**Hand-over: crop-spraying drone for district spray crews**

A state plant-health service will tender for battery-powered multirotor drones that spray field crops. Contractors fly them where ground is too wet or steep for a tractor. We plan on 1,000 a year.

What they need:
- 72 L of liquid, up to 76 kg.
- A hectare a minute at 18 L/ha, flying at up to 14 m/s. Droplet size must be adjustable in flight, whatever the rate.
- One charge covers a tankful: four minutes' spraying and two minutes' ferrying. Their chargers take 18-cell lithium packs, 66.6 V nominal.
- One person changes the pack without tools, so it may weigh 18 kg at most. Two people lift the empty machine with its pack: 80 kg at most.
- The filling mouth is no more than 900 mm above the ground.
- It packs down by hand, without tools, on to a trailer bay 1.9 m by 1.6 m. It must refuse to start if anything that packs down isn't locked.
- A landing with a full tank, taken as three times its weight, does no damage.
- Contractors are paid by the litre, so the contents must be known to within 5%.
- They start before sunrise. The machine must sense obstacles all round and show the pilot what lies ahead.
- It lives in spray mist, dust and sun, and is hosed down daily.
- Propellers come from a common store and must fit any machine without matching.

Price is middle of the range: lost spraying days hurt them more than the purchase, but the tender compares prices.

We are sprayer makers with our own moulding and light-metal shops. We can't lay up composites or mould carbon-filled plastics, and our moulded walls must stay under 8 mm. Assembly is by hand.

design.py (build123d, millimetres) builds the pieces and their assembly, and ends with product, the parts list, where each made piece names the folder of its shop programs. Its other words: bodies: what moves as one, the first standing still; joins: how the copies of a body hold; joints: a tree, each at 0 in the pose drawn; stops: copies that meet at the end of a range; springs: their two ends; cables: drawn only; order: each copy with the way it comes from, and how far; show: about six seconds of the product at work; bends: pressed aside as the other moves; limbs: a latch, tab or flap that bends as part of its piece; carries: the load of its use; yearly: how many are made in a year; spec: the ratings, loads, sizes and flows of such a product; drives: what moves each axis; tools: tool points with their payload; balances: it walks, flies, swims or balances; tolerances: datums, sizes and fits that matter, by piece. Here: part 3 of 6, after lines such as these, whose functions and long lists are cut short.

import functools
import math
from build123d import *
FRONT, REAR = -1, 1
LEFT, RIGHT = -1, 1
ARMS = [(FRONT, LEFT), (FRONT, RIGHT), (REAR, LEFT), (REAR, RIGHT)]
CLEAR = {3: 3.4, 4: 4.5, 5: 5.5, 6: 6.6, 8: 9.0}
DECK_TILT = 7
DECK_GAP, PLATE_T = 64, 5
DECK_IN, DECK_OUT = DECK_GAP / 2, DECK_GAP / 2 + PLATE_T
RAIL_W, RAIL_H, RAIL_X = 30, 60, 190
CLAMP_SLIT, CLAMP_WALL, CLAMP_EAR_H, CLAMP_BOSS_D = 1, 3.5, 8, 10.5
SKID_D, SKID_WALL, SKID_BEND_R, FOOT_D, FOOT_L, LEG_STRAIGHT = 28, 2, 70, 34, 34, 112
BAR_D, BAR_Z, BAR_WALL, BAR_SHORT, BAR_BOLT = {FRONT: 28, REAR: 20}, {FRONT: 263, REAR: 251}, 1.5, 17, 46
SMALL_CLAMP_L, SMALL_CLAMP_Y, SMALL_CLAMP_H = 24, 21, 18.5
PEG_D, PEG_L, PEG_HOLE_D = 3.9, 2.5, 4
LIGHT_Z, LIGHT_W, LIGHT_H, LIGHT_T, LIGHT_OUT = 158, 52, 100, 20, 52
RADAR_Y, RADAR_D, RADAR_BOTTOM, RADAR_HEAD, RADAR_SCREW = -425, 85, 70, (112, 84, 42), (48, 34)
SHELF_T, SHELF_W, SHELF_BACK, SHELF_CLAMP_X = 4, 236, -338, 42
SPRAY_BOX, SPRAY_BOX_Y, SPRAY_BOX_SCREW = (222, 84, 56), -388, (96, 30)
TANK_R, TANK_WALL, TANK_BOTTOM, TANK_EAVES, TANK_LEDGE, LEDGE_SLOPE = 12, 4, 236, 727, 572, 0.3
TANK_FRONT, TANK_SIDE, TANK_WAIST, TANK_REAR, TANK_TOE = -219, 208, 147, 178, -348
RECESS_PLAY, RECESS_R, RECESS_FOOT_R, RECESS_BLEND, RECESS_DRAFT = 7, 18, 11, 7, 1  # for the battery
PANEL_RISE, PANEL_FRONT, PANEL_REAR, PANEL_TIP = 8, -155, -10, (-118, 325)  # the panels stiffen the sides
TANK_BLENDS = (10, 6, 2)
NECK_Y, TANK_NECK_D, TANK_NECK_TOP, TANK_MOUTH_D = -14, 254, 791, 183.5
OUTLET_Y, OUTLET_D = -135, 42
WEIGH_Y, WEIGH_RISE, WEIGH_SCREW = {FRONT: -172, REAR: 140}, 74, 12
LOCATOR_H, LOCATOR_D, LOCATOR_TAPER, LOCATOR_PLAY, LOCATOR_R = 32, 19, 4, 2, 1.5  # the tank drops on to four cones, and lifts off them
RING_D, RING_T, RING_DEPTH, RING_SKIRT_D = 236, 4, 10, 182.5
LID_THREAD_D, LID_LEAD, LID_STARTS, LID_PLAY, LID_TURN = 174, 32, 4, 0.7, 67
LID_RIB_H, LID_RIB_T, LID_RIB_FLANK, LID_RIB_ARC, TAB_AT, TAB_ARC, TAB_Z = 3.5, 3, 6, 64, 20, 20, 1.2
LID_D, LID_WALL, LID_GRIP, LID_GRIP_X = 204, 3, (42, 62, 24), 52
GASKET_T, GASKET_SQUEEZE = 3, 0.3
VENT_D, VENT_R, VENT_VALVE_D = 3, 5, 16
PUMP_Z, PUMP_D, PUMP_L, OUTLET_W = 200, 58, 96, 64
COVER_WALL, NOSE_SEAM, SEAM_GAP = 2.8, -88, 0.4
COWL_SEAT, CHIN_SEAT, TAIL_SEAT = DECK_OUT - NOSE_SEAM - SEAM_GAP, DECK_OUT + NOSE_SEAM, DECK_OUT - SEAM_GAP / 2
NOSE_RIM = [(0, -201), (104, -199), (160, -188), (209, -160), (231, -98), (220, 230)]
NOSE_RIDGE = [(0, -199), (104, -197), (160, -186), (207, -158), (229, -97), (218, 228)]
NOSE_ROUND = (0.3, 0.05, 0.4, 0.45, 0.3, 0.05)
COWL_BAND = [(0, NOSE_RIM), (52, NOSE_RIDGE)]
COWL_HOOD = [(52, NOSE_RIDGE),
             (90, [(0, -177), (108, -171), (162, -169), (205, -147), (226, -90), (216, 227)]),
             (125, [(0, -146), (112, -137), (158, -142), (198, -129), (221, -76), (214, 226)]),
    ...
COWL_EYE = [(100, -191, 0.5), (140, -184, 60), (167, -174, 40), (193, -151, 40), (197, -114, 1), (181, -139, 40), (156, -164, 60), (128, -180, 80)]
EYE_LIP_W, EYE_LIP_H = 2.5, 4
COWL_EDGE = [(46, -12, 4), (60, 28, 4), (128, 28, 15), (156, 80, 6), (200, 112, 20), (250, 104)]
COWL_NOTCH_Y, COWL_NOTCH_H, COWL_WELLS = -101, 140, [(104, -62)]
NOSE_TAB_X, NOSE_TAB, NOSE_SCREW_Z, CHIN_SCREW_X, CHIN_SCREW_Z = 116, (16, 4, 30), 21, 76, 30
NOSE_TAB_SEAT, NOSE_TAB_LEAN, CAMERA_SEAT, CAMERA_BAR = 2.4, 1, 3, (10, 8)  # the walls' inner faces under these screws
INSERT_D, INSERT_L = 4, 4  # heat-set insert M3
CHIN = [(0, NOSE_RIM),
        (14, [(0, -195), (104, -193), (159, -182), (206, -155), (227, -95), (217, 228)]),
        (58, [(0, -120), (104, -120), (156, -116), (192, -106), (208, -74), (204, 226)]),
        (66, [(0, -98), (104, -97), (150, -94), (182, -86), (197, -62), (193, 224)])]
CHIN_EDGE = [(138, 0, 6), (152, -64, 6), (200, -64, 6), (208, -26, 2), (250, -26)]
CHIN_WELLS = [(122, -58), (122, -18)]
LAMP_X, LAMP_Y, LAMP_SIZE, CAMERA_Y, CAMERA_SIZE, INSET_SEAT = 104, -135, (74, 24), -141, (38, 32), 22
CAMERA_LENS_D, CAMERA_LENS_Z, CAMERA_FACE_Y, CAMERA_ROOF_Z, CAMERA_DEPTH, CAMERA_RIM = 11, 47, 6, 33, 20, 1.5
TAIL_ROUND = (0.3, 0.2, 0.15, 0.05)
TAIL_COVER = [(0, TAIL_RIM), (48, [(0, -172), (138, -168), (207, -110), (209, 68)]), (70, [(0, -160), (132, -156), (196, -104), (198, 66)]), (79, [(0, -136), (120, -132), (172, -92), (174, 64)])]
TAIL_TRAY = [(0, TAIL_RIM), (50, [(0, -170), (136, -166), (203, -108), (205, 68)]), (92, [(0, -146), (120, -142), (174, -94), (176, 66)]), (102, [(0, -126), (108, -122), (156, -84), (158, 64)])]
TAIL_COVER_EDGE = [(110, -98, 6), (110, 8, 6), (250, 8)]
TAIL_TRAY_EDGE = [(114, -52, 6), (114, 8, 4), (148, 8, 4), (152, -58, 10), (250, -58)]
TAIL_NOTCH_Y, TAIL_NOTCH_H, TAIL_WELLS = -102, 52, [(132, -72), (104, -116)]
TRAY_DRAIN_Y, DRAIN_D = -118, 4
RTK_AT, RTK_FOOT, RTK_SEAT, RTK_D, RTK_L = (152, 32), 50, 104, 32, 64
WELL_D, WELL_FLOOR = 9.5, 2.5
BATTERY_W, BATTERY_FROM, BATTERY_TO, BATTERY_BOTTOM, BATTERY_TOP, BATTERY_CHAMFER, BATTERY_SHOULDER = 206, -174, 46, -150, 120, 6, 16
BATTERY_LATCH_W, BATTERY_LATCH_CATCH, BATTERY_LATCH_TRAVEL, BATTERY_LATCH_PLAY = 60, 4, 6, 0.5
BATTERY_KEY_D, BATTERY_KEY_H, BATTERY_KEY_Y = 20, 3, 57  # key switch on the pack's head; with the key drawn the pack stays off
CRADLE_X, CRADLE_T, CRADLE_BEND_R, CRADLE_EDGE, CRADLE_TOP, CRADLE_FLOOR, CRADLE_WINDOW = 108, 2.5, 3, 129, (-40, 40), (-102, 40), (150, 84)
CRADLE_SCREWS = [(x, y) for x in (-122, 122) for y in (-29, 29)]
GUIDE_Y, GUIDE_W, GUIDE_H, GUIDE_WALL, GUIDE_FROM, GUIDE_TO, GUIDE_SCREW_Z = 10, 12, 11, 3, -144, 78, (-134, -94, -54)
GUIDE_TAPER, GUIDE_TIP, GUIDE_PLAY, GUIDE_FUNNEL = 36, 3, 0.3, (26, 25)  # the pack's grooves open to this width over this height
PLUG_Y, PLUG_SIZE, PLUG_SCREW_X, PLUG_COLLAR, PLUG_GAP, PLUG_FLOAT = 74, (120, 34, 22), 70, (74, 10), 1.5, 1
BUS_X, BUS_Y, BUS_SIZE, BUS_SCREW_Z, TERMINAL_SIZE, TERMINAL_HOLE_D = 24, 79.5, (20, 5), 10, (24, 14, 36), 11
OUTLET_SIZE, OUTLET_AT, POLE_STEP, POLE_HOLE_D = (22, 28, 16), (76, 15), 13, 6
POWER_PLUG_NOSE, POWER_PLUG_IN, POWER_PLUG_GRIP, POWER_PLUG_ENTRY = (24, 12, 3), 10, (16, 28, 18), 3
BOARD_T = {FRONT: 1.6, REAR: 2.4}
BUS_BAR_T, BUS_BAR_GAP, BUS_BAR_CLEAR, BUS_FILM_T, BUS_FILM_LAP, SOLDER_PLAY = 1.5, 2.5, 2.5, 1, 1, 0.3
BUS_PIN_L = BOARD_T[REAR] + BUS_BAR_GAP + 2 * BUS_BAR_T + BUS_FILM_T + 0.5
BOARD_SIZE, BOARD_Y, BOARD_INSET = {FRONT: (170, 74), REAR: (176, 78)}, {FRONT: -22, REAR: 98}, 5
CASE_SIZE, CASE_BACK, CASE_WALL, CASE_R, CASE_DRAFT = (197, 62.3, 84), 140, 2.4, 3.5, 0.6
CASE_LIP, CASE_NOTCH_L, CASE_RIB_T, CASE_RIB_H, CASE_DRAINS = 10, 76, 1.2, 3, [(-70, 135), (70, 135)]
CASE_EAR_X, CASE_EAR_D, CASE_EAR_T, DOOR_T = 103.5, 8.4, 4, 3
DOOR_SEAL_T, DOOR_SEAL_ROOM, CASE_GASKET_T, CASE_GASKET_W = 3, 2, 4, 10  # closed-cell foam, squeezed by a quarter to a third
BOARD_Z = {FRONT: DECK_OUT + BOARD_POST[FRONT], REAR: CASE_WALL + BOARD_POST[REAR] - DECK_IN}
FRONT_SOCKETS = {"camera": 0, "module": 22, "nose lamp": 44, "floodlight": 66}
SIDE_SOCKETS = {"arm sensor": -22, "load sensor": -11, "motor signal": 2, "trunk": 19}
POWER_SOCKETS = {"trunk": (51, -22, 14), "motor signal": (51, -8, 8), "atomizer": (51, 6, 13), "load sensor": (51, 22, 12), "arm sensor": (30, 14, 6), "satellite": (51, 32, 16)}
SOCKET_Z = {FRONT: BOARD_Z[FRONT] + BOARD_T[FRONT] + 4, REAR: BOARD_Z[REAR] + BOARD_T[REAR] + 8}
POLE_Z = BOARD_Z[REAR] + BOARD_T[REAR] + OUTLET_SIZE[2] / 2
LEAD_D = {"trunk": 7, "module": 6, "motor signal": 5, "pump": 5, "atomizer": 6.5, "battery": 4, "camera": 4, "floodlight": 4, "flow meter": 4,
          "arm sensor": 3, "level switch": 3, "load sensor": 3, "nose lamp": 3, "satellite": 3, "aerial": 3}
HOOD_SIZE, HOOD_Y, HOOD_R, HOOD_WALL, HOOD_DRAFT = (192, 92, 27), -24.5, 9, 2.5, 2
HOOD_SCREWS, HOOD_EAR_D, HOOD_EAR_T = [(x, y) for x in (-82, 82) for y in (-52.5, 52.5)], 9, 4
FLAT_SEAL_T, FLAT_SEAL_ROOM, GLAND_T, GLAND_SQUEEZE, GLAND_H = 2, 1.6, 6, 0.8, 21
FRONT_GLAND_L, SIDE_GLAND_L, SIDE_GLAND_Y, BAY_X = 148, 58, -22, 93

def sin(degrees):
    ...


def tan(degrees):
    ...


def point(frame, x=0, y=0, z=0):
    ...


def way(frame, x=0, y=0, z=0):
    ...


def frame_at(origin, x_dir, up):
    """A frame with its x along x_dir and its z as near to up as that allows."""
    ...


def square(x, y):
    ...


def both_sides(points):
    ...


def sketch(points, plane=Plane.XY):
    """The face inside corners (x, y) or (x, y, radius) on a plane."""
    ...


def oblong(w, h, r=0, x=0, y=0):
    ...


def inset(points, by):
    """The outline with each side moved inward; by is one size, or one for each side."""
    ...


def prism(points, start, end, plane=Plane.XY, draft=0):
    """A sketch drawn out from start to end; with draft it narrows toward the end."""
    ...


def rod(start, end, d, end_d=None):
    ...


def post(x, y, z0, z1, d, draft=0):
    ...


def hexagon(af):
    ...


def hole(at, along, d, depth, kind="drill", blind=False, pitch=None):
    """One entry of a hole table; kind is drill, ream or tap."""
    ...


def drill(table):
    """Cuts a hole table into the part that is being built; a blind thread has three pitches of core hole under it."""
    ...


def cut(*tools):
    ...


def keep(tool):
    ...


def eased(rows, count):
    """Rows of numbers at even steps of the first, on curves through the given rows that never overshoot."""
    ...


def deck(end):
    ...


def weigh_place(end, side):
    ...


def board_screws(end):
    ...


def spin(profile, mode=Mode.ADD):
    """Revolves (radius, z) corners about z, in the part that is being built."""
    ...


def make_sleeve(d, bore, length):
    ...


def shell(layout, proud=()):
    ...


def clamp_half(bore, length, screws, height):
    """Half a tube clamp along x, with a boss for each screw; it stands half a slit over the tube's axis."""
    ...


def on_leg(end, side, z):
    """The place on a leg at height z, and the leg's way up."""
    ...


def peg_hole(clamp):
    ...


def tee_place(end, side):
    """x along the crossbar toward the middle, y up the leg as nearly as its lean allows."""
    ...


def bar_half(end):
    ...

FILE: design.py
def bar_place(end):
    return frame_at((0, tee_place(end, RIGHT).position.Y, BAR_Z[end]), (1, 0, 0), way(tee_place(end, RIGHT), z=1))


def shelf_clamp_place(side):
    return Pos(side * SHELF_CLAMP_X, BAR_Y, BAR_Z[FRONT])


def bar_holes(end):
    table = [hole((side * (bar_half(end) - BAR_BOLT), 0, BAR_D[end] / 2), (0, 0, -1), CLEAR[4], BAR_D[end]) for side in (LEFT, RIGHT)]
    return table + [peg_hole(bar_place(end).inverse() * shelf_clamp_place(side)) for side in (LEFT, RIGHT) if end == FRONT]


def bar_length(end):
    return 2 * round(bar_half(end) - BAR_SHORT)

def make_crossbar(end):
    with BuildPart() as part:
        with BuildSketch(Plane.YZ):
            Circle(BAR_D[end] / 2)
            Circle(BAR_D[end] / 2 - BAR_WALL, mode=Mode.SUBTRACT)
        extrude(amount=bar_length(end) / 2, both=True)
        drill(bar_holes(end))
    return part.part


SMALL_CLAMP_SCREWS = [(0, -SMALL_CLAMP_Y), (0, SMALL_CLAMP_Y)]


def make_tube_clamp():
    """Its peg sits in a hole of the tube, so that it neither slides nor turns."""
    with BuildPart() as part:
        add(clamp_half(SKID_D, SMALL_CLAMP_L, SMALL_CLAMP_SCREWS, SMALL_CLAMP_H))
        add(post(0, 0, SKID_D / 2 + 0.5, SKID_D / 2 - PEG_L, PEG_D, 1.5))
    return part.part


LEG_RAKE, LIGHT_STEM_W, LENS_D, LENS_PLATE = 22, 31, 12.5, (74, 38)
LENSES = [(14 * k, y) for k in range(-2, 3) for y in (-11.5, 11.5)]
LIGHT_FACE = Pos(0, 0, LIGHT_OUT) * Rot(0, -LEG_RAKE, 0)


def make_floodlight():
    """Its foot is a saddle for the leg, which runs along x; the lamp's face stands upright."""
    with BuildPart() as part:
        add(prism(oblong(SMALL_CLAMP_L, 2 * SMALL_CLAMP_Y + 12, 4), CLAMP_SLIT / 2, CLAMP_EAR_H))
        add(prism(oblong(SMALL_CLAMP_L, LIGHT_STEM_W, 4), CLAMP_EAR_H, LIGHT_OUT - 14))
        cut(rod((-SMALL_CLAMP_L, 0, 0), (SMALL_CLAMP_L, 0, 0), SKID_D))
        add(LIGHT_FACE * prism(oblong(LIGHT_H, LIGHT_W, 3), -LIGHT_T, 0))
        cut(LIGHT_FACE * prism(oblong(LIGHT_H - 10, LIGHT_W - 10, 2), -2, 1), LIGHT_FACE * prism(oblong(*LENS_PLATE), -5, -4))
        cut(*[LIGHT_FACE * post(x, y, -4, -2, LENS_D) for x, y in LENSES])
        cut(*[post(x, y, 0, CLAMP_EAR_H, CLEAR[4]) for x, y in SMALL_CLAMP_SCREWS])
    return part.part


def make_floodlight_lens():
    with BuildPart() as part:
        add(LIGHT_FACE * prism(oblong(*LENS_PLATE), -5, -4))
        add([LIGHT_FACE * post(x, y, z0, z1, LENS_D, draft) for x, y in LENSES for z0, z1, draft in ((-4, -2, 0), (-2, 0.5, 35))])
    return part.part


SHELF_Z = BAR_Z[FRONT] - SMALL_CLAMP_H - SHELF_T
BAR_Y = on_leg(FRONT, RIGHT, BAR_Z[FRONT])[0].Y


def shelf_section():
    with BuildSketch() as section:
        add(sketch(both_sides([(SHELF_CLAMP_X + 14, BAR_Y - SMALL_CLAMP_Y - 8, 6), (SHELF_CLAMP_X + 14, RADAR_Y - 45, 10), (SHELF_W / 2, SPRAY_BOX_Y - 46, 10), (SHELF_W / 2, SHELF_BACK, 8)])))
        with Locations([(x, BAR_Y + y) for x, y in square(SHELF_CLAMP_X, SMALL_CLAMP_Y)] + [(x, SPRAY_BOX_Y + y) for x, y in square(*SPRAY_BOX_SCREW)] + [(x, RADAR_Y + y) for x, y in square(*RADAR_SCREW)]):
            Circle(CLEAR[4] / 2, mode=Mode.SUBTRACT)
    return section.sketch


def make_radar_shelf():
    with BuildPart() as part:
        extrude(shelf_section(), SHELF_T)
    return part.part


def make_radar():
    """Hangs from z = 0: a drive head and the radome of the turning antenna."""
    w, d, h = RADAR_HEAD
    with BuildPart() as part:
        add(prism(oblong(w, d, 10), 0, -h, draft=4))
        spin([(0, -h), (RADAR_D / 2, -h), (RADAR_D / 2, RADAR_BOTTOM - SHELF_Z, 5), (0, RADAR_BOTTOM - SHELF_Z)])
        add([prism(oblong(4, d + 2, x=x), -4, -h + 4) for x in (-24, 0, 24)])
        cut(*[post(x, y, 0, -10, 4) for x, y in square(*RADAR_SCREW)])
    return part.part


def make_spray_controller():
    w, d, h = SPRAY_BOX
    with BuildPart() as part:
        extrude(sketch(oblong(w, d, 8), Plane.XY.offset(6)), h - 6)
        chamfer(part.faces().sort_by(Axis.Z)[-1].edges(), 4)
        with Locations([(x, y, h - 8) for x in range(-90, 91, 18) for y in (-d / 2, d / 2)]):
            Box(11, 8, 24, mode=Mode.SUBTRACT)
        add([post(x, y, 0, 6, 14) for x, y in square(*SPRAY_BOX_SCREW)])
        cut(*[post(x, y, 0, 10, 4) for x, y in square(*SPRAY_BOX_SCREW)])
    return part.part


# Tank

def facets(planes):
    """The solid behind planes (point, outward way), and behind their mirror images across x = 0."""
    solid = Solid.make_box(1000, 1000, 1000, Plane((-500, -500, 0)))
    for at, out in planes:
        for s in (1, -1) if out[0] else (1,):
            solid = solid.split(Plane((s * at[0], at[1], at[2]), z_dir=(s * out[0], out[1], out[2])), Keep.BOTTOM)
    return solid


@functools.cache
def tank_core():
    """Shoulder, belly and the raised panels on the belly's sides."""
    floor, panel_x = TANK_BOTTOM + TANK_R, TANK_WAIST + PANEL_RISE
    pads = [((0, WEIGH_Y[end], weigh_place(end, RIGHT).position.Z + TANK_R * math.hypot(1, slope)), (0, slope, -1)) for end, slope in ((FRONT, 0), (REAR, 0.45))]
    shoulder = [*pads, ((0, TANK_FRONT, 0), (0, -1, 0)), ((0, TANK_REAR, 0), (0, 1, 0)), ((TANK_SIDE, 0, 0), (1, 0, 0)), ((TANK_WAIST, TANK_FRONT, 0), (0.35, -1, 0)), ((TANK_SIDE, 146, 0), (0.6, 1, 0)),
                ((0, TANK_FRONT, TANK_EAVES), (0, -0.1, 1)), ((TANK_SIDE, 0, 711), (0.5, 0, 1)), ((0, TANK_REAR, 737), (0, 0.55, 1))]
    belly = [((0, TANK_REAR - 3, 0), (0, 1, 0)), ((TANK_WAIST, 0, 0), (1, 0, 0)), ((TANK_WAIST, 110, 0), (1, 0.3, 0)), ((0, 0, floor), (0, 0, -1)), ((TANK_WAIST, 0, 280), (1, 0, -0.6)),
             ((0, -70, floor), (0, 0.2, -1)), ((0, -215, floor), (0, -0.56, -1)), ((0, TANK_TOE, 0), (0, -1, 0)), ((TANK_WAIST, TANK_FRONT - 34, 0), (1, -0.34, 0)),
             ((0, TANK_FRONT, TANK_LEDGE), (0, -LEDGE_SLOPE, 1)), ((0, 0, 690), (0, 0, 1))]
    tip = (panel_x, *PANEL_TIP)
    panel = [((panel_x, 0, 0), (1, 0, 0)), ((0, 0, 650), (0, 0, 1)), ((panel_x, PANEL_FRONT, 0), (1, -1, 0)), ((panel_x, PANEL_REAR, 0), (1, 1, 0)), (tip, (1, -0.75, -0.75)), (tip, (1, 0.45, -0.9)),
             ((0, PANEL_FRONT - 30, 0), (0, -1, 0)), ((0, 0, PANEL_TIP[1] - 25), (0, 0, -1)), ((0, PANEL_REAR + 30, 0), (0, 1, 0))]
    return [facets(planes) for planes in (shoulder, belly, panel)]


def locator(wider, higher, foot):
    r, top = LOCATOR_D / 2 + wider, LOCATOR_H + higher
    return Solid.revolve(sketch([(0, foot), (r + (top - foot) * tan(LOCATOR_TAPER), foot), (r, top, LOCATOR_R + higher), (0, top)], Plane.XZ), 360, Axis.Z)


RECESS_AT = point(deck(REAR), 0, BATTERY_FROM, BATTERY_BOTTOM)


def recess(less):
    """Room for the battery's front, open upward and aft."""
    wide, foot = BATTERY_W + 2 * (RECESS_PLAY + less), round(RECESS_AT.Z) - 3 * RECESS_PLAY - less
    plan = oblong(wide, 200, y=round(RECESS_AT.Y) - RECESS_PLAY - less + 100)
    block = Solid.make_loft([sketch(outline, Plane.XY.offset(z)).outer_wire() for outline, z in ((plan, foot), (inset(plan, [0, -400 * tan(RECESS_DRAFT)] * 2), foot + 400))], ruled=True)
    block = block.fillet(RECESS_R + less, block.edges().group_by(Axis.Z)[1])
    return block.fillet(RECESS_FOOT_R + less, block.edges().group_by(Axis.Z)[0])


@functools.cache
def tank_body(less):
    r, top = TANK_NECK_D / 2 - less, TANK_NECK_TOP - less
    neck = Solid.revolve(sketch([(0, 715), (r + 2, 715), (r, top, 7 - less), (0, top)], Plane.XZ), 360, Axis.Z).moved(Pos(0, NECK_Y, 0))
    shoulder, belly, panels = (core.offset_3d(None, TANK_R - less) for core in tank_core())
    with BuildPart() as part:
        add(shoulder)
        for lobe, blend in zip((neck, belly, panels), TANK_BLENDS):
            before = part.part
            add(lobe)
            fillet(new_edges(before, lobe, combined=part.part), blend + less)
        before, room = part.part, recess(less)
        cut(room)
        fillet(new_edges(before, room, combined=part.part), RECESS_BLEND - less)
        cut(*[weigh_place(end, side) * locator(LOCATOR_PLAY + less, less, -20) for end, side in ARMS])
    return part.part


def make_tank():
    with BuildPart() as part:
        add(tank_body(0))
        cut(tank_body(TANK_WALL))
        cut(post(0, NECK_Y, TANK_NECK_TOP - 10, TANK_NECK_TOP + 1, TANK_MOUTH_D), post(0, OUTLET_Y, TANK_BOTTOM - 1, TANK_BOTTOM + 10, OUTLET_D + 1))
    return part.part


RING_H, LID_SEAT = 9, RING_T + (1 - GASKET_SQUEEZE) * GASKET_T
LID_SKIRT_R, RING_BORE_R = LID_THREAD_D / 2 - LID_RIB_H, LID_THREAD_D / 2 + LID_PLAY
RING_WAIST_Z = 2.6


def helical(section, start, end, z):
    """A section (radius, height over the flank) swept along the lid's thread between two angles; the flank lies at z in the middle of a tab."""
    middle = LID_THREAD_D / 2 - LID_RIB_H / 2
    rise, foot = LID_LEAD * (end - start) / 360, Pos(0, 0, z + LID_LEAD * (start - TAB_AT) / 360) * Rot(0, 0, start)
    face = sketch([(r, h - (r - middle) * tan(LID_RIB_FLANK)) for r, h in section], Plane.XZ)
    return foot * Solid.sweep(face, Wire([Edge.make_helix(LID_LEAD, rise, middle)]), is_frenet=True)


def make_lid_ring():
    r, skirt, bore, crest = RING_D / 2, RING_SKIRT_D / 2, RING_BORE_R, LID_SKIRT_R + LID_PLAY
    tab = helical([(crest, 0), (bore + 1, 0), (bore + 1, 2 * RING_T), (crest, 2 * RING_T)], TAB_AT - TAB_ARC / 2, TAB_AT + TAB_ARC / 2, TAB_Z).split(Plane.XY.offset(RING_T), Keep.BOTTOM)
    with BuildPart() as part:
        spin([(r, 0), (r - 0.3, RING_H), (r - 3.2, RING_H), (r - 3.7, RING_T), (bore + 0.1, RING_T), (bore, RING_WAIST_Z), (bore + 0.2, -RING_DEPTH), (skirt - 0.2, -RING_DEPTH), (skirt, 0)])
        add([tab.rotate(Axis.Z, 360 * k / LID_STARTS) for k in range(LID_STARTS)])
    return part.part


LID_GASKET = (LID_D - 6, 2 * LID_SKIRT_R)


def make_lid_gasket():
    return make_sleeve(*LID_GASKET, GASKET_T)


LID_H, LID_SKIRT = 9, 16
VENT_HOLES = [(x + u, v) for x in (-LID_GRIP_X, LID_GRIP_X) for u, v in [(0, 0), (-VENT_R, 0), (VENT_R, 0), (0, -VENT_R), (0, VENT_R)]]


def make_lid():
    """Its two raised grips hold the vents: each has a hole for a valve's stem, and four for air. The ribs keep the gasket on."""
    r, skirt, crest, w = LID_D / 2, LID_SKIRT_R, LID_THREAD_D / 2, LID_WALL
    grip_w, grip_l, grip_h = LID_GRIP
    rib = helical([(skirt - 1, 0), (crest, 0), (crest, 0.8 - LID_RIB_T), (skirt - 1, -LID_RIB_T)], -LID_RIB_ARC / 2 - 5, LID_RIB_ARC / 2 + 5, TAB_Z - LID_SEAT - 0.03)
    rib &= prism(oblong(2 * (skirt * sin(LID_RIB_ARC / 2) + skirt * tan(3)), 2 * LID_SKIRT), 0, r, Plane.YZ, 3)
    with BuildPart() as part:
        spin([(0, LID_H), (skirt - 3, LID_H), (skirt + 2.5, w + 0.3), (r - 0.1, w + 0.3), (r, 0), (skirt, 0), (skirt, -LID_SKIRT), (skirt - w + 0.4, -LID_SKIRT),
              (skirt - w, w), (skirt - 2 * w, LID_H - w), (0, LID_H - w)])
        add([rib.rotate(Axis.Z, 360 * k / LID_STARTS) for k in range(LID_STARTS)])
        for x in (-LID_GRIP_X, LID_GRIP_X):
            add(prism(oblong(grip_w, grip_l, 10, x=x), LID_H - 1, LID_H + grip_h, draft=4))
            chamfer(part.faces().filter_by(Plane.XY).filter_by(lambda f: f.center().X * x > 100 and f.center().Z > LID_H + 1)[0].edges(), 2)
            cut(prism(oblong(grip_w - 2 * w, grip_l - 2 * w, 7, x=x), LID_H - w - 1, LID_H + grip_h - w, draft=4))
        cut(*[post(x, y, LID_H + grip_h - w, LID_H + grip_h, VENT_D) for x, y in VENT_HOLES])
    return part.part


def make_vent_valve():
    """Umbrella valve: its rim lets air in as the tank empties, and shuts against slosh."""
    with BuildPart() as part:
        spin([(0, -1.6), (2, -1.6), (VENT_VALVE_D / 2, -0.4), (VENT_VALVE_D / 2, 0), (VENT_D / 2, 0), (VENT_D / 2, LID_WALL), (VENT_D / 2 + 0.5, LID_WALL), (1, LID_WALL + 1.5), (0, LID_WALL + 1.5)])
    return part.part


def make_load_sensor():
    with BuildPart() as part:
        add([locator(0, 0, -14), post(0, 0, -18, -14, 30), prism(oblong(RAIL_W + 4, 40, 4, x=2), -36, -18)])
        add(prism(oblong(40, WEIGH_RISE - 12, 5, y=-WEIGH_RISE / 2 - 14), RAIL_W / 2, RAIL_W / 2 + 4, Plane.YZ))
        cut(*[rod((0, y, -WEIGH_RISE), (RAIL_W, y, -WEIGH_RISE), CLEAR[4]) for y in (-WEIGH_SCREW, WEIGH_SCREW)])
    return part.part


OUTLET_SEAL_T, PUMP_PORT_D, METER_SCREW_X, METER_SCREW_DROP = 2, 24, 24, 16
PUMP_DROP, OUTLET_SEAL = PUMP_Z - TANK_BOTTOM, (OUTLET_W - 4, OUTLET_D + 1)
TEE_TOP, TEE_BOTTOM, TEE_ROOM_D, TEE_THREAD, SPIGOT_BORE = 0.3 - OUTLET_SEAL_T, PUMP_DROP - 32, 36, 12, 27
O_RING_CORD, O_RING_GROOVE, O_RING_ROOM = 2, 2.7, 1.6
PUMP_OUT, PUMP_SPOUT, PUMP_SPIGOT, PUMP_RING_D, PUMP_LUGS, PUMP_LUG_T = 16, 48, 12, 21, [(24, 26), (-24, -26)], 4
PUMP_ON_TEE = {side: Plane((side * OUTLET_W / 2, 0, PUMP_DROP), (0, 0, -side), (side, 0, 0)).location for side in (LEFT, RIGHT)}
TEE_SCREWS = ([at * Pos(x, y, 0) for at in PUMP_ON_TEE.values() for x, y in PUMP_LUGS]
              + [Pos(x, OUTLET_W / 2, PUMP_DROP - METER_SCREW_DROP) * Rot(-90, 0, 0) for x in (-METER_SCREW_X, METER_SCREW_X)])


def make_outlet_seal():
    return make_sleeve(*OUTLET_SEAL, OUTLET_SEAL_T)


def make_outlet_spigot():
    """Its flange lies on the tank's floor, z = 0, with channels that let the last liquid out; a hexagon key tightens it through the tee."""
    with BuildPart() as part:
        add([post(0, 0, 0, 5, OUTLET_SEAL[0], 45), post(0, 0, 0, TEE_TOP - TEE_THREAD - TANK_WALL, OUTLET_D)])
        extrude(sketch(hexagon(SPIGOT_BORE - 3)), 30, both=True, mode=Mode.SUBTRACT)
        with PolarLocations(OUTLET_D / 2, 6, 30):
            Box(OUTLET_D / 2, 4, 5, align=(Align.CENTER, Align.CENTER, Align.MIN), mode=Mode.SUBTRACT)
    return part.part


def make_outlet_tee():
    """Under the tank, whose underside is z = 0: the spigot screws in from above and the strainer from below."""
    with BuildPart() as part:
        add(prism(oblong(OUTLET_W, OUTLET_W, 2), TEE_TOP, TEE_BOTTOM))
        cut(post(0, 0, 0, TEE_TOP - TEE_THREAD - 2, OUTLET_D), post(0, 0, 0, TEE_BOTTOM, TEE_ROOM_D), rod((0, -OUTLET_W, PUMP_DROP), (0, 0, PUMP_DROP), 12))
        bore = PUMP_RING_D + 2 * O_RING_ROOM
        cut(*[at * tool for at in PUMP_ON_TEE.values() for tool in (post(0, 0, 0, -OUTLET_W / 2, bore), post(0, 0, 0, -2, bore + 1.5, 20))], *[at * post(0, 0, 0, -10, 4) for at in TEE_SCREWS])
    return part.part


def make_strainer():
    """A basket on a cap: the liquid falls into it, and it comes out with its dirt from below, which also drains the tank."""
    # the mesh in its windows is left out
    top, d = TEE_TOP - TEE_THREAD - TEE_BOTTOM, SPIGOT_BORE + 3
    with BuildPart() as part:
        add([post(0, 0, 0, -4, 50), prism(hexagon(36), -4, -10), post(0, 0, 0, TEE_THREAD, TEE_ROOM_D), post(0, 0, TEE_THREAD, top, d)])
        cut(post(0, 0, 2, top, SPIGOT_BORE))
        spin(oblong(O_RING_GROOVE, O_RING_ROOM, x=(TEE_ROOM_D + O_RING_GROOVE) / 2, y=-O_RING_ROOM / 2), Mode.SUBTRACT)
        with PolarLocations(d / 2, 4):
            with Locations((0, 0, (TEE_THREAD + top) / 2)):
                Box(10, 16, top - TEE_THREAD - 6, mode=Mode.SUBTRACT)
    return part.part


def make_level_switch():
    with BuildPart() as part:
        add([post(0, 0, -14, 0, 12), prism(hexagon(17), 0, 7), post(0, 0, 7, 22, 12)])
    return part.part


def make_pump():
    """Along z from its inlet: a plain spigot with an O-ring, the volute with two lugs and the outlet toward y, magnet coupling, motor and end cap."""
    port, ring, groove = PUMP_PORT_D / 2, PUMP_RING_D / 2, [-(PUMP_SPIGOT + s * O_RING_GROOVE) / 2 for s in (1, -1)]
    with BuildPart() as part:
        spin([(8, -PUMP_SPIGOT), (port - 1, -PUMP_SPIGOT), (port, 1 - PUMP_SPIGOT), (port, groove[0]), (ring, groove[0]), (ring, groove[1]), (port, groove[1]), (port, 0),
              (PUMP_D / 2 + 2, 0), (PUMP_D / 2 + 2, 32), (PUMP_D / 2 - 3, 34), (PUMP_D / 2 - 3, PUMP_L - 20), (PUMP_D / 2, PUMP_L - 20),
              (PUMP_D / 2, PUMP_L, 3), (PUMP_D / 2 - 5, PUMP_L), (PUMP_D / 2 - 5, PUMP_L - 1), (0, PUMP_L - 1), (0, 60), (10.2, 60), (10.2, 22), (25, 22), (25, 8), (8, 8)])
        add([rod((0, 26, PUMP_OUT), (0, PUMP_SPOUT, PUMP_OUT), 16), *[post(x, y, 0, PUMP_LUG_T, 13) for x, y in PUMP_LUGS]])
        cut(rod((0, 20, PUMP_OUT), (0, PUMP_SPOUT, PUMP_OUT), 8), *[post(x, y, 0, PUMP_LUG_T, CLEAR[4]) for x, y in PUMP_LUGS])
    return part.part


def make_impeller():
    with BuildPart() as part:
        add([post(0, 0, 19, 21.8, 46), post(0, 0, 21.8, 59.9, 20)])
        with PolarLocations(14, 6):
            with Locations(Pos(0, 0, 14.5) * Rot(0, 0, 30)):
                Box(16, 2, 9)
    return part.part


METER_PORT_X, METER_IN, METER_OUT = OUTLET_W / 2 + PUMP_OUT, 42, 104


def make_flow_meter():
    """Two straight channels in line with the pumps' spouts; its foot lies on the tee, z points aft."""
    with BuildPart() as part:
        add([prism(oblong(2 * METER_PORT_X + 26, 32, 6, y=3), METER_IN + 8, METER_OUT - 8), prism(oblong(30, 20, 3), 0, METER_IN + 8), prism(oblong(OUTLET_W, 34, 3, y=-7), 0, 4)])
        for s in (-1, 1):
            add(post(s * METER_PORT_X, 0, METER_IN, METER_OUT, 16))
            cut(post(s * METER_PORT_X, 0, METER_IN, METER_OUT, 8), post(s * METER_SCREW_X, -METER_SCREW_DROP, 0, 4, CLEAR[4]))
    return part.part


# Covers: each is drawn with its seam on z = 0, its crown up and its outer end toward -y

def flowing(z, corners, shares):
    """A closed outline at height z, each corner blended over a share of the sides next to it."""
    points, edges = [Vector(p[0], p[1], z) for p in corners], []
    ends = [(p + (points[k - 1] - p) * shares[k], p + (points[(k + 1) % len(points)] - p) * shares[k]) for k, p in enumerate(points)]
    for k, p in enumerate(points):
        edges += [Edge.make_bezier(ends[k][0], p, ends[k][1]), Edge.make_line(ends[k][1], ends[(k + 1) % len(points)][0])]
    return Wire(edges)


def cover_outlines(levels, shares, wall, smooth=False):
    """The outlines to loft a cover through; with a wall, those of the room inside it."""
    if smooth:
        levels = [(row[0], list(zip(row[1::2], row[2::2]))) for row in eased([[z, *(v for p in half for v in p)] for z, half in levels], 14)]
    levels, wires = [(z, both_sides(half)) for z, half in levels], []
    for k, (z, corners) in enumerate(levels):
        if wall:
            moves = []
            for i, (a, b) in enumerate(zip(corners, [*corners[1:], corners[0]])):
                inward, j, steps = Vector(a[1] - b[1], b[0] - a[0]).normalized(), (i + 1) % len(corners), []
                for (z0, low), (z1, high) in zip(levels[max(k - 1, 0):k + 1], levels[max(k - 1, 0) + 1:k + 2]):
                    slope = (Vector(high[i]) + Vector(high[j]) - Vector(low[i]) - Vector(low[j])).dot(inward) / 2 / (z1 - z0)
                    steps.append(wall * (math.hypot(1, slope) - slope))
                moves.append(sum(steps) / len(steps))
            corners = inset(corners, moves)
        wires.append(flowing(z - wall, corners, [*shares, *shares[:0:-1]]))
    return wires


def cover_body(levels, shares, wall=0):
    return Solid.make_loft(cover_outlines(levels, shares, wall), ruled=True)


def wells(points, seat, top):
    """Bosses and bores of screw wells that stand on a deck plate at height seat."""
    points = [(s * x, y) for x, y in points for s in (-1, 1)]
    return ([post(x, y, seat, top, WELL_D + 4, -0.7) for x, y in points],
            [post(x, y, seat + WELL_FLOOR, top, WELL_D, -0.7) + post(x, y, seat - 1, seat + 4, CLEAR[4]) for x, y in points])


def inner_edge(half, top):
    """What is left off a cover toward the tank."""
    return prism(both_sides([*half, (half[-1][0], 260)]), top, 0, draft=1)


def arm_notches(y, height):
    return [prism([(s * x, v, r) for x, v, r in oblong(120, 360, 0, 222, y + 180)], -1, height, draft=3) for s in (-1, 1)]


def nose_screw(side):
    """On the cowl's front wall, z outward."""
    (x0, y0), (x1, y1), rise = *NOSE_RIM[1:3], NOSE_RIDGE[0][1] - NOSE_RIM[0][1]
    out = Vector(side * (y1 - y0) / (x1 - x0), -1, rise / COWL_BAND[1][0])
    return Plane((side * NOSE_TAB_X, y0 + (y1 - y0) * (NOSE_TAB_X - x0) / (x1 - x0) + rise * NOSE_SCREW_Z / COWL_BAND[1][0], NOSE_SCREW_Z), z_dir=out).location


@functools.cache
def cowl_layout():
    def body(wall):
        hood = cover_outlines(COWL_HOOD, NOSE_ROUND, wall, smooth=True)
        return Solid.make_loft(hood) + Solid.make_loft([cover_outlines(COWL_BAND, NOSE_ROUND, wall)[0], hood[0]], ruled=True)
    outside, room = body(0), body(COVER_WALL)
    raised = outside.moved(Pos(0, 0, EYE_LIP_H))
    outside += [raised & prism(inset([(s * x, y, r) for x, y, r in COWL_EYE], -EYE_LIP_W), 48, 165, draft=0.6) for s in (-1, 1)]
    bosses, bores = wells(COWL_WELLS, COWL_SEAT, 215)
    eyes = [prism([(s * x, y, r) for x, y, r in COWL_EYE], 48, 165, draft=-0.6) for s in (-1, 1)]
    return outside, room, bosses, [*bores, *eyes, inner_edge(COWL_EDGE, 260)], arm_notches(COWL_NOTCH_Y, COWL_NOTCH_H)


COWL_HOLES = [hole(point(nose_screw(side)), way(nose_screw(side), z=-1), 3.3, COVER_WALL + 1) for side in (LEFT, RIGHT)]


def make_cowl():
    with BuildPart() as part:
        add(shell(cowl_layout()))
        drill(COWL_HOLES)
    return part.part


TURN_OVER = Rot(0, 180, 0)
COWL_ON_CHIN = TURN_OVER * Pos(0, 0, SEAM_GAP)
INSETS = [((-LAMP_X, LAMP_Y), LAMP_SIZE), ((0, CAMERA_Y), CAMERA_SIZE), ((LAMP_X, LAMP_Y), LAMP_SIZE)]


LAMP_SCREWS = [(s * (LAMP_SIZE[0] / 2 + 8), 0) for s in (-1, 1)]


def chin_screw(side):
    """On the chin's slope, z outward; these two hold the camera."""
    (low, ((x0, y0), (x1, y1), *_)), (high, ((_, far), *_)) = CHIN[1:3]
    near = y0 + (y1 - y0) * CHIN_SCREW_X / (x1 - x0)
    return Plane((side * CHIN_SCREW_X, near + (far - near) * (CHIN_SCREW_Z - low) / (high - low), CHIN_SCREW_Z), (1, 0, 0), (0, low - high, far - near)).location


def chin_tabs():
    """They reach past the seam, behind the cowl's front wall."""
    w, t, h = NOSE_TAB
    tabs = []
    for side in (LEFT, RIGHT):
        at = COWL_ON_CHIN * nose_screw(side) * Pos(0, 0, -NOSE_TAB_SEAT)
        face = frame_at(at.position, Vector(0, 0, 1).cross(way(at, z=1)), way(at, z=1)) * Rot(-NOSE_TAB_LEAN, 0, 0)
        root, tip = (sketch(oblong(wide, thick, y=thick / 2), Plane.XZ.offset(-y).rotated((0, 0, 0))).mirror(Plane.XY).outer_wire() for wide, thick, y in ((w + 1.5, t + 1.8, NOSE_SCREW_Z + 22), (w, t - 0.4, NOSE_SCREW_Z - h)))
        tabs.append(face * Solid.make_loft([root, tip], ruled=True))
    return tabs


@functools.cache
def chin_layout():
    bosses, bores = wells(CHIN_WELLS, CHIN_SEAT, 70)
    posts = [post(x + u, y + v, INSET_SEAT, 70, 5.6, -0.6) - post(x + u, y + v, INSET_SEAT, INSET_SEAT + 17, 2.45, 0.6) for (x, y), size in INSETS[::2] for u, v in LAMP_SCREWS]
    windows = [prism(oblong(*size, 4, *at), INSET_SEAT, 70, draft=-1) for at, size in INSETS]
    return cover_body(CHIN, NOSE_ROUND), cover_body(CHIN, NOSE_ROUND, COVER_WALL), [*bosses, *posts, *chin_tabs()], [*bores, *windows, inner_edge(CHIN_EDGE, 75)], []


def chin_proud():
    """What stands beyond the seam: the wells' ends and the tabs."""
    return [solid.split(Plane.XY, Keep.BOTTOM) for solid in [*wells(CHIN_WELLS, CHIN_SEAT, 70)[0], *chin_tabs()]]


CHIN_HOLES = [hole(point(COWL_ON_CHIN * nose_screw(side), z=0.1 - NOSE_TAB_SEAT), way(COWL_ON_CHIN * nose_screw(side), z=-1), INSERT_D, NOSE_TAB[1] + 1) for side in (LEFT, RIGHT)]
CHIN_HOLES += [hole(point(chin_screw(side), z=0.1), way(chin_screw(side), z=-1), 3.2, COVER_WALL + 1) for side in (LEFT, RIGHT)]


def make_chin():
    with BuildPart() as part:
        add(shell(chin_layout(), chin_proud()))
        drill(CHIN_HOLES)
    return part.part


def nose_unit(size, y):
    """A block that fills a window of the chin, flush with its slope."""
    (low, near), (high, far) = ((z, half[1][1]) for z, half in CHIN[1:3])
    slope = Plane((0, near - y, low - 1), (1, 0, 0), (0, low - high, far - near))
    return prism(oblong(size[0] - 0.6, size[1] - 0.6, 3.7), INSET_SEAT - 14, 70).split(slope, Keep.BOTTOM)


def make_nose_lamp():
    """Its ears lie on two posts."""
    with BuildPart() as part:
        add([nose_unit(LAMP_SIZE, LAMP_Y), prism(oblong(LAMP_SIZE[0] + 26, 12, 5), INSET_SEAT - 2.5, INSET_SEAT)])
        cut(*[post(u, v, 0, INSET_SEAT, 3.2) for u, v in LAMP_SCREWS])
    return part.part


def make_camera():
    """Its bar lies behind the chin's wall; the lens looks ahead out of a recess that is open in front and below."""
    wall, (w, t), wide = Pos(0, -CAMERA_Y, 0) * chin_screw(0) * Pos(0, 0, -CAMERA_SEAT), CAMERA_BAR, CAMERA_SIZE[0] - 2 * CAMERA_RIM
    with BuildPart() as part:
        add([nose_unit(CAMERA_SIZE, CAMERA_Y), prism(oblong(wide - 6, CAMERA_DEPTH, 3, y=CAMERA_FACE_Y + CAMERA_DEPTH / 2), CAMERA_ROOF_Z - 5, CAMERA_LENS_Z + 3)])
        add([wall * prism(oblong(2 * CHIN_SCREW_X + w, w, 4), 0, -t), wall * prism(oblong(2 * w, 2 * w, y=w), 0, -t)])
        cut(*[wall * post(side * CHIN_SCREW_X, 0, 0, -t, 2.45) for side in (LEFT, RIGHT)])
        cut(prism(oblong(wide - 2, CAMERA_SIZE[1] / 2 + CAMERA_FACE_Y, y=(CAMERA_FACE_Y - CAMERA_SIZE[1] / 2) / 2), CAMERA_ROOF_Z, 70))
        add(rod((0, CAMERA_FACE_Y + 6, CAMERA_LENS_Z), (0, CAMERA_FACE_Y - 3, CAMERA_LENS_Z), CAMERA_LENS_D))
        cut(rod((0, CAMERA_FACE_Y - 3, CAMERA_LENS_Z), (0, CAMERA_FACE_Y - 2, CAMERA_LENS_Z), CAMERA_LENS_D - 2, CAMERA_LENS_D - 5))
    return part.part


@functools.cache
def tail_cover_layout():
    bosses, bores = wells(TAIL_WELLS, TAIL_SEAT, 90)
    top = TAIL_COVER[-1][0]
    outside, room = cover_body(TAIL_COVER, TAIL_ROUND), cover_body(TAIL_COVER, TAIL_ROUND, COVER_WALL)
    for side in (LEFT, RIGHT):
        x, y = side * RTK_AT[0], -RTK_AT[1]
        outside += prism(oblong(RTK_FOOT, RTK_FOOT, 12, x, y), top - 8, RTK_SEAT, draft=5)
        room += prism(oblong(RTK_FOOT - 2 * COVER_WALL, RTK_FOOT - 2 * COVER_WALL, 12 - COVER_WALL, x, y), top - 8, RTK_SEAT - COVER_WALL, draft=5)
        bores.append(post(x, y, RTK_SEAT - COVER_WALL - 1, RTK_SEAT + 1, 10.5))
    return outside, room, bosses, [*bores, inner_edge(TAIL_COVER_EDGE, 110)], arm_notches(TAIL_NOTCH_Y, TAIL_NOTCH_H)


def make_tail_cover():
    return shell(tail_cover_layout())


@functools.cache
def tail_tray_layout():
    bosses, bores = wells(TAIL_WELLS, TAIL_SEAT, 110)
    bores.append(post(0, TRAY_DRAIN_Y, 110, 90, DRAIN_D + 1, 1))
    return cover_body(TAIL_TRAY, TAIL_ROUND), cover_body(TAIL_TRAY, TAIL_ROUND, COVER_WALL), bosses, [*bores, inner_edge(TAIL_TRAY_EDGE, 110)], arm_notches(TAIL_NOTCH_Y, TAIL_NOTCH_H)


def make_tail_tray():
    return shell(tail_tray_layout())


def make_rtk_antenna():
    with BuildPart() as part:
        spin([(0, -12), (5, -12), (5, 0), (RTK_D / 2, 0), (RTK_D / 2 - 1, RTK_L, 3), (0, RTK_L)])
    return part.part


# Battery, modules and standard parts

PLUG_BLADES, PLUG_PINS, PLUG_PINS_Y = (70, 8, 14), (24, 4, 10), 11


BATTERY_HANDLE_Y, LATCH_TOP = -60, DECK_IN - BATTERY_LATCH_PLAY
LATCH_BACK, LATCH_TIP = BATTERY_HANDLE_Y + 22, BATTERY_TO + 1 + BATTERY_LATCH_CATCH


def make_battery_latch():
    """Sprung bolt under the rear upper plate; its trigger is squeezed toward the handle, and its ramp rides over the plate on the way in."""
    side = [(LATCH_BACK, LATCH_TOP - 12), (BATTERY_TO - 1, LATCH_TOP - 12), (LATCH_TIP, LATCH_TOP - 2), (LATCH_TIP, LATCH_TOP), (LATCH_BACK + 6, LATCH_TOP), (LATCH_BACK + 6, BATTERY_TOP - 4), (LATCH_BACK, BATTERY_TOP - 4)]
    with BuildPart() as part:
        extrude(sketch(side, Plane.YZ), BATTERY_LATCH_W / 2, both=True)
    return part.part


def guide_groove(side):
    w, (mouth, rise), top = GUIDE_W / 2 + GUIDE_PLAY, GUIDE_FUNNEL, BATTERY_TOP - 20
    half = [(mouth / 2, BATTERY_BOTTOM), (w, BATTERY_BOTTOM + rise), (w, top)]
    return prism([(GUIDE_Y + y, z) for y, z in both_sides(half)], side * (CRADLE_X - GUIDE_H - GUIDE_PLAY), side * CRADLE_X, Plane.YZ)

def make_battery():
    """It stands in the cradle, and its head floats over the socket; two flared grooves run on the guides, and flared jaws grip the socket's floating blades."""
    head, grip = DECK_OUT + PLUG_SIZE[2] + PLUG_GAP, PLUG_BLADES[1] / 2
    nose = BATTERY_FROM - (BATTERY_TOP - BATTERY_BOTTOM) * tan(DECK_TILT)
    jaw = [(grip + 2 * PLUG_FLOAT, 0), (grip, 4 * PLUG_FLOAT), (grip, PLUG_BLADES[2])]
    with BuildPart() as part:
        loft([sketch(oblong(BATTERY_W, BATTERY_TO - y, 10, y=(y + BATTERY_TO) / 2), Plane.XY.offset(z)) for y, z in ((BATTERY_FROM, BATTERY_BOTTOM), (nose, BATTERY_TOP))], ruled=True)
        add(prism(oblong(PLUG_SIZE[0] + 10, 70, 8, y=PLUG_Y - 17), head, BATTERY_TOP))
        chamfer(part.faces().sort_by(Axis.Z)[0].edges(), BATTERY_CHAMFER)
        keep(prism(both_sides([(BATTERY_W, BATTERY_BOTTOM), (BATTERY_W, BATTERY_TOP - BATTERY_SHOULDER - BATTERY_W / 2), (BATTERY_W / 2 - BATTERY_SHOULDER, BATTERY_TOP)]), -400, 400, Plane.XZ))
        add(post(0, BATTERY_KEY_Y, BATTERY_TOP - 1, BATTERY_TOP + BATTERY_KEY_H, BATTERY_KEY_D))
        cut(prism(oblong(9, 2, y=BATTERY_KEY_Y), BATTERY_TOP + 1, BATTERY_TOP + BATTERY_KEY_H + 1))
        cut(*[guide_groove(side) for side in (LEFT, RIGHT)])
        extrude(sketch([(PLUG_Y + y, head + z) for y, z in both_sides(jaw)], Plane.YZ), PLUG_BLADES[0] / 2 + PLUG_FLOAT, both=True, mode=Mode.SUBTRACT)
        cut(prism(oblong(PLUG_PINS[0] + 2 * PLUG_FLOAT, PLUG_PINS[1] + 2 * PLUG_FLOAT, y=PLUG_Y + PLUG_PINS_Y), head, head + PLUG_PINS[2]))
        cut(prism(oblong(120, 100, 10, y=BATTERY_HANDLE_Y), BATTERY_TOP - 36, BATTERY_TOP) - prism(oblong(130, 20, y=BATTERY_HANDLE_Y), BATTERY_TOP - 12, BATTERY_TOP))
        back, low, high = LATCH_BACK - BATTERY_LATCH_TRAVEL, LATCH_TOP - 12.1, LATCH_TOP + 0.1
        way_of_latch = [(back, low), (LATCH_TIP, low), (LATCH_TIP, high), (LATCH_BACK + 6, high), (LATCH_BACK + 6, BATTERY_TOP), (back, BATTERY_TOP)]
        extrude(sketch(way_of_latch, Plane.YZ), BATTERY_LATCH_W / 2 + 0.1, both=True, mode=Mode.SUBTRACT)
        cut(*[prism(oblong(150, 6, y=BATTERY_TO), z, z + 8) for z in range(BATTERY_BOTTOM + 24, -60, 22)])
    return part.part


CRADLE_CHEEK = (BATTERY_BOTTOM + CRADLE_BEND_R, -DECK_OUT - CRADLE_T - CRADLE_BEND_R)


def make_battery_cradle():
    """The pack's floor, hung under the rear lower plate on two cheeks."""
    inner, outer, t, (low, high) = CRADLE_BEND_R, CRADLE_BEND_R + CRADLE_T, CRADLE_T, CRADLE_CHEEK
    top = [(CRADLE_X, BATTERY_BOTTOM, inner), (CRADLE_X, -DECK_OUT, outer), (CRADLE_EDGE, -DECK_OUT)]
    under = [(CRADLE_X + t, BATTERY_BOTTOM - t, outer), (CRADLE_X + t, -DECK_OUT - t, inner), (CRADLE_EDGE, -DECK_OUT - t)]
    side = [(CRADLE_FLOOR[0], low - 10), (CRADLE_FLOOR[1], low - 10), (CRADLE_TOP[1], 0), (CRADLE_TOP[0], 0), (CRADLE_TOP[0], high), (CRADLE_FLOOR[0], low)]
    with BuildPart() as part:
        extrude(sketch(both_sides([*top, *under[::-1]]), Plane.XZ), 150, both=True)
        keep(prism(side, -200, 200, Plane.YZ))
        cut(prism(oblong(*CRADLE_WINDOW, 10, y=sum(CRADLE_FLOOR) / 2), low - 10, low))
        cut(*[post(x, y, high, 0, CLEAR[5]) for x, y in CRADLE_SCREWS], *[rod((-200, GUIDE_Y, z), (200, GUIDE_Y, z), CLEAR[3]) for z in GUIDE_SCREW_Z])
    return part.part


def make_battery_guide():
    """z = 0 lies on the cradle's cheek; the tapered end stands over the deck and finds the pack's groove."""
    half, knee, wall = GUIDE_W / 2, GUIDE_TO - GUIDE_TAPER, GUIDE_WALL
    plan = [(-half, GUIDE_FROM), (half, GUIDE_FROM), (half, knee), (GUIDE_TIP / 2, GUIDE_TO), (-GUIDE_TIP / 2, GUIDE_TO), (-half, knee)]
    ribs, room = [*[(y, 2 * wall) for y in GUIDE_SCREW_Z], *[(y, wall) for y in (-DECK_OUT, 0, DECK_IN)]], half - wall
    ramp = prism([(GUIDE_FROM, 0), (GUIDE_TO, 0), (GUIDE_TO, GUIDE_TIP), (knee, GUIDE_H), (GUIDE_FROM, GUIDE_H)], -GUIDE_W, GUIDE_W, Plane.YZ)
    nose = [(room, DECK_IN + wall / 2), (room, knee), (0.6, GUIDE_TO - 3 * wall)]
    with BuildPart() as part:
        add(prism(plan, 0, GUIDE_H, draft=0.6))
        keep(ramp)
        cut(*[prism(oblong(2 * room, b - a - (s + t) / 2, 1.5, y=(a + b) / 2 + (s - t) / 4), 0, GUIDE_H - wall, draft=1) for (a, s), (b, t) in [((GUIDE_FROM, 2 * wall), ribs[0]), *zip(ribs, ribs[1:])]])
        cut(prism(both_sides(nose), 0, GUIDE_H, draft=1) & ramp.moved(Pos(0, 0, -wall)))
        cut(*[post(0, y, 0, GUIDE_H - 2, 2.35, 0.6) for y in GUIDE_SCREW_Z])
    return part.part


def make_battery_socket():
    """Floating blade contacts and four signal pins on top; the pins' lead and two flat copper bars, slotted for their screws, reach down behind the power board's terminals."""
    (w, d, h), y, screw = PLUG_SIZE, BUS_Y - PLUG_Y, BUS_SCREW_Z - DECK_OUT
    with BuildPart() as part:
        add([prism(oblong(w, d, 5), FLAT_SEAL_ROOM, h), prism(oblong(2 * PLUG_SCREW_X + 16, 20, 6), FLAT_SEAL_ROOM, 5), prism(oblong(*PLUG_BLADES[:2]), h, h + PLUG_BLADES[2])])
        add([prism(oblong(*PLUG_COLLAR, 3, y=y), -PLATE_T - 5, FLAT_SEAL_ROOM), prism(oblong(*PLUG_PINS[:2], y=PLUG_PINS_Y), h, h + PLUG_PINS[2])])
        for s in (-1, 1):
            add([post(s * PLUG_SCREW_X, 0, 0, 5, 14), prism(oblong(*BUS_SIZE, x=s * BUS_X, y=y), screw - 12, 0)])
            cut(post(s * PLUG_SCREW_X, 0, 0, 5, CLEAR[5]), prism(oblong(CLEAR[8], 11, 4, s * BUS_X, screw), -d, d, Plane.XZ))
    return part.part


SOCKET_GASKET = [oblong(PLUG_SIZE[0] - 2, PLUG_SIZE[1] - 1, 4), oblong(PLUG_COLLAR[0] + 6, PLUG_SIZE[1] - 10, 2)]
TERMINAL_SCREW_Z = BUS_SCREW_Z - BOARD_Z[REAR] - BOARD_T[REAR]


def make_terminal():
    """Its spigot is soldered into the board and its pole's bus bar; the socket's bar is screwed to its back, copper on copper."""
    w, d, h = TERMINAL_SIZE
    with BuildPart() as part:
        add([prism(oblong(w, d, 1), 0, h), post(0, 0, 0, -BUS_PIN_L, TERMINAL_HOLE_D - SOLDER_PLAY)])
        cut(rod((0, -d, TERMINAL_SCREW_Z), (0, d, TERMINAL_SCREW_Z), 8))
    return part.part


def make_flat_seal(outline, window, thickness=FLAT_SEAL_T):
    with BuildPart() as part:
        extrude(sketch(outline), thickness)
        extrude(sketch(window), thickness, mode=Mode.SUBTRACT)
    return part.part


# The case's z runs from its mouth to its closed end, and y up from its floor; it leans by its draft, so that the floor lies flat on the lower plate
CASE_W, CASE_H, CASE_L = CASE_SIZE
CASE_ON_DECK = Pos(0, CASE_BACK, -DECK_IN) * Rot(90 + CASE_DRAFT, 0, 0)
CASE_MOUTH = oblong(CASE_W, CASE_H, CASE_R, y=CASE_H / 2)
CASE_EARS = [(x, CASE_H / 2 + y) for x, y in square(CASE_EAR_X, (CASE_H - CASE_LIP) / 2)]
CASE_WINDOW, CASE_WINDOW_Z = oblong(PLUG_COLLAR[0] + 3, PLUG_COLLAR[1] + 3, 4), CASE_BACK - BUS_Y - CASE_H * tan(CASE_DRAFT)
CASE_ROOF = Pos(0, CASE_H - CASE_WINDOW_Z * tan(CASE_DRAFT), CASE_WINDOW_Z) * Rot(CASE_DRAFT - 90, 0, 0)
CASE_GASKET = [inset(CASE_WINDOW, -CASE_GASKET_W), CASE_WINDOW]
CASE_HOLES = ([hole(point(CASE_ON_DECK.inverse(), x, y, -DECK_IN), way(CASE_ON_DECK.inverse(), z=1), d, CASE_WALL + 1) for points, d in ((board_screws(REAR), CLEAR[3]), (CASE_DRAINS, DRAIN_D)) for x, y in points]
              + [hole((x, y, -DOOR_SEAL_ROOM), (0, 0, 1), INSERT_D, DOOR_SEAL_ROOM + CASE_EAR_T) for x, y in CASE_EARS])


def case_room():
    """Ribs on floor and roof keep each gland against its side wall."""
    x = BAY_X - GLAND_T / 2 - CASE_L * tan(CASE_DRAFT) - CASE_RIB_T / 2
    ribs = [prism(oblong(CASE_RIB_T, 2 * (CASE_WALL + CASE_RIB_H), x=side * x, y=y), 0, CASE_L, draft=-CASE_DRAFT) for side in (LEFT, RIGHT) for y in (0, CASE_H)]
    return prism(inset(CASE_MOUTH, CASE_WALL), 0, CASE_L - CASE_WALL, draft=CASE_DRAFT).cut(*ribs)


def case_notches():
    half = CASE_H / 2 - CASE_LIP
    side = [(CASE_H / 2 + y, *more) for y, *more in both_sides([(half, 0), (half - CASE_NOTCH_L * tan(1), CASE_NOTCH_L, 3)])]
    return [prism(side, s * BAY_X, s * (CASE_W / 2 + 1), Plane.YZ) for s in (-1, 1)]


def case_window():
    return prism(CASE_WINDOW, 0, -CASE_WALL - 1, Plane(CASE_ROOF), draft=1)


def case_moulding():
    with BuildPart() as part:
        add(prism(CASE_MOUTH, 0, CASE_L, draft=CASE_DRAFT))
        fillet(part.faces().sort_by(Axis.Z)[-1].edges(), CASE_WALL)
        for x, y in CASE_EARS:
            add([prism(oblong(2 * CASE_EAR_D, CASE_EAR_D, 4, x - math.copysign(CASE_EAR_D / 2, x), y), 0, CASE_EAR_T, draft=1), post(x, y, 0, -DOOR_SEAL_ROOM, CASE_EAR_D - 0.4, 1)])
        cut(case_room(), *case_notches(), case_window())
    return part.part


def make_power_case():
    with BuildPart() as part:
        add(case_moulding())
        drill(CASE_HOLES)
    return part.part


def door_section():
    with BuildSketch() as section:
        add(sketch(oblong(2 * CASE_EAR_X + CASE_LIP, CASE_H - 0.6, 4, y=CASE_H / 2)))
        with Locations(CASE_EARS):
            Circle(CLEAR[3] / 2, mode=Mode.SUBTRACT)
    return section.sketch


def make_case_door():
    with BuildPart() as part:
        extrude(door_section(), DOOR_T)
    return part.part


def make_door_seal():
    with BuildPart() as part:
        extrude(sketch(CASE_MOUTH), DOOR_SEAL_T)
    return part.part


HOOD_PLAN = oblong(*HOOD_SIZE[:2], HOOD_R)
HOOD_GASKET = [inset(HOOD_PLAN, by) for by in (-1, GLAND_T - 1)]
GLAND_X, GLAND_Y = (size / 2 + 1 - GLAND_T / 2 for size in HOOD_SIZE[:2])
GLAND_HOLE_Z = SOCKET_Z[FRONT] - DECK_OUT - FLAT_SEAL_T


def gland_outline(length, more=0):
    return both_sides([(length / 2 + more, 0), (length / 2 + more - GLAND_H * tan(5), GLAND_H + more, 3)])


# outline and cable holes (x, y, diameter) of each gland
FRONT_GLAND = gland_outline(FRONT_GLAND_L, GLAND_SQUEEZE), [(s * x, GLAND_HOLE_Z, LEAD_D[name]) for name, x in FRONT_SOCKETS.items() for s in (-1, 1) if x or s > 0]
SIDE_GLAND = gland_outline(SIDE_GLAND_L, GLAND_SQUEEZE), [(y + BOARD_Y[FRONT] - SIDE_GLAND_Y, GLAND_HOLE_Z, LEAD_D[name]) for name, y in SIDE_SOCKETS.items()]
BAY_RIM = [point(CASE_ON_DECK, 0, CASE_H / 2 + up * (CASE_H / 2 - CASE_WALL + GLAND_SQUEEZE - z * tan(CASE_DRAFT)), z) for up, z in ((-1, 0), (1, 0), *[(s, CASE_L - CASE_WALL + GLAND_SQUEEZE) for s in (1, -1)])]
BAY_GLAND = ([(round(p.Y - BOARD_Y[REAR], 2), round(p.Z, 2)) for p in BAY_RIM],
             [oblong(*POWER_PLUG_NOSE, y, POLE_Z) for y in (-OUTLET_AT[1], OUTLET_AT[1])] + [(y, z, LEAD_D[name]) for name, (x, y, z) in POWER_SOCKETS.items()])


def make_gland(outline, holes):
    """A rubber wall that grips each cable and plug in a hole of its size."""
    # without the knife cuts through which the cables are laid in
    with BuildPart() as part:
        extrude(sketch(outline), GLAND_T)
        cut(*[prism(h, 0, GLAND_T) if isinstance(h, list) else post(*h[:2], 0, GLAND_T, h[2]) for h in holes])
    return part.part


def hood_room():
    return prism(inset(HOOD_PLAN, HOOD_WALL), 0, HOOD_SIZE[2] - HOOD_WALL, draft=HOOD_DRAFT)


def hood_notches():
    w, d, lift = HOOD_SIZE[0] / 2, HOOD_SIZE[1] / 2, FLAT_SEAL_T - FLAT_SEAL_ROOM
    front, side = ([(x + shift, z + lift if z else 0, *r) for x, z, *r in gland_outline(length)] for length, shift in ((FRONT_GLAND_L, 0), (SIDE_GLAND_L, SIDE_GLAND_Y - HOOD_Y)))
    return [prism(front, d - GLAND_T, d + 1, Plane.XZ), *[prism(side, s * (w - GLAND_T), s * (w + 1), Plane.YZ) for s in (-1, 1)]]


def make_board_hood():
    """Its rim, z = 0, presses on the gasket until the feet of the four ears stand on the plate."""
    with BuildPart() as part:
        add(prism(HOOD_PLAN, 0, HOOD_SIZE[2], draft=HOOD_DRAFT))
        fillet(part.faces().sort_by(Axis.Z)[-1].edges(), HOOD_WALL)
        for x, y in HOOD_SCREWS:
            add([prism(oblong(HOOD_EAR_D, 2 * HOOD_EAR_D, 4, x, y - math.copysign(HOOD_EAR_D / 2, y)), 0, HOOD_EAR_T, draft=1), post(x, y, 0, -FLAT_SEAL_ROOM, HOOD_EAR_D - 1, 1)])
            cut(post(x, y, -FLAT_SEAL_ROOM, HOOD_EAR_T, CLEAR[3]))
        cut(hood_room(), *hood_notches())
    return part.part


PLUG_TIP_X, PLUG_GRIP_X = OUTLET_SIZE[0] / 2 - POWER_PLUG_IN, BAY_X + GLAND_T / 2 - OUTLET_AT[0]
PLUG_END_X = PLUG_GRIP_X + POWER_PLUG_GRIP[0]
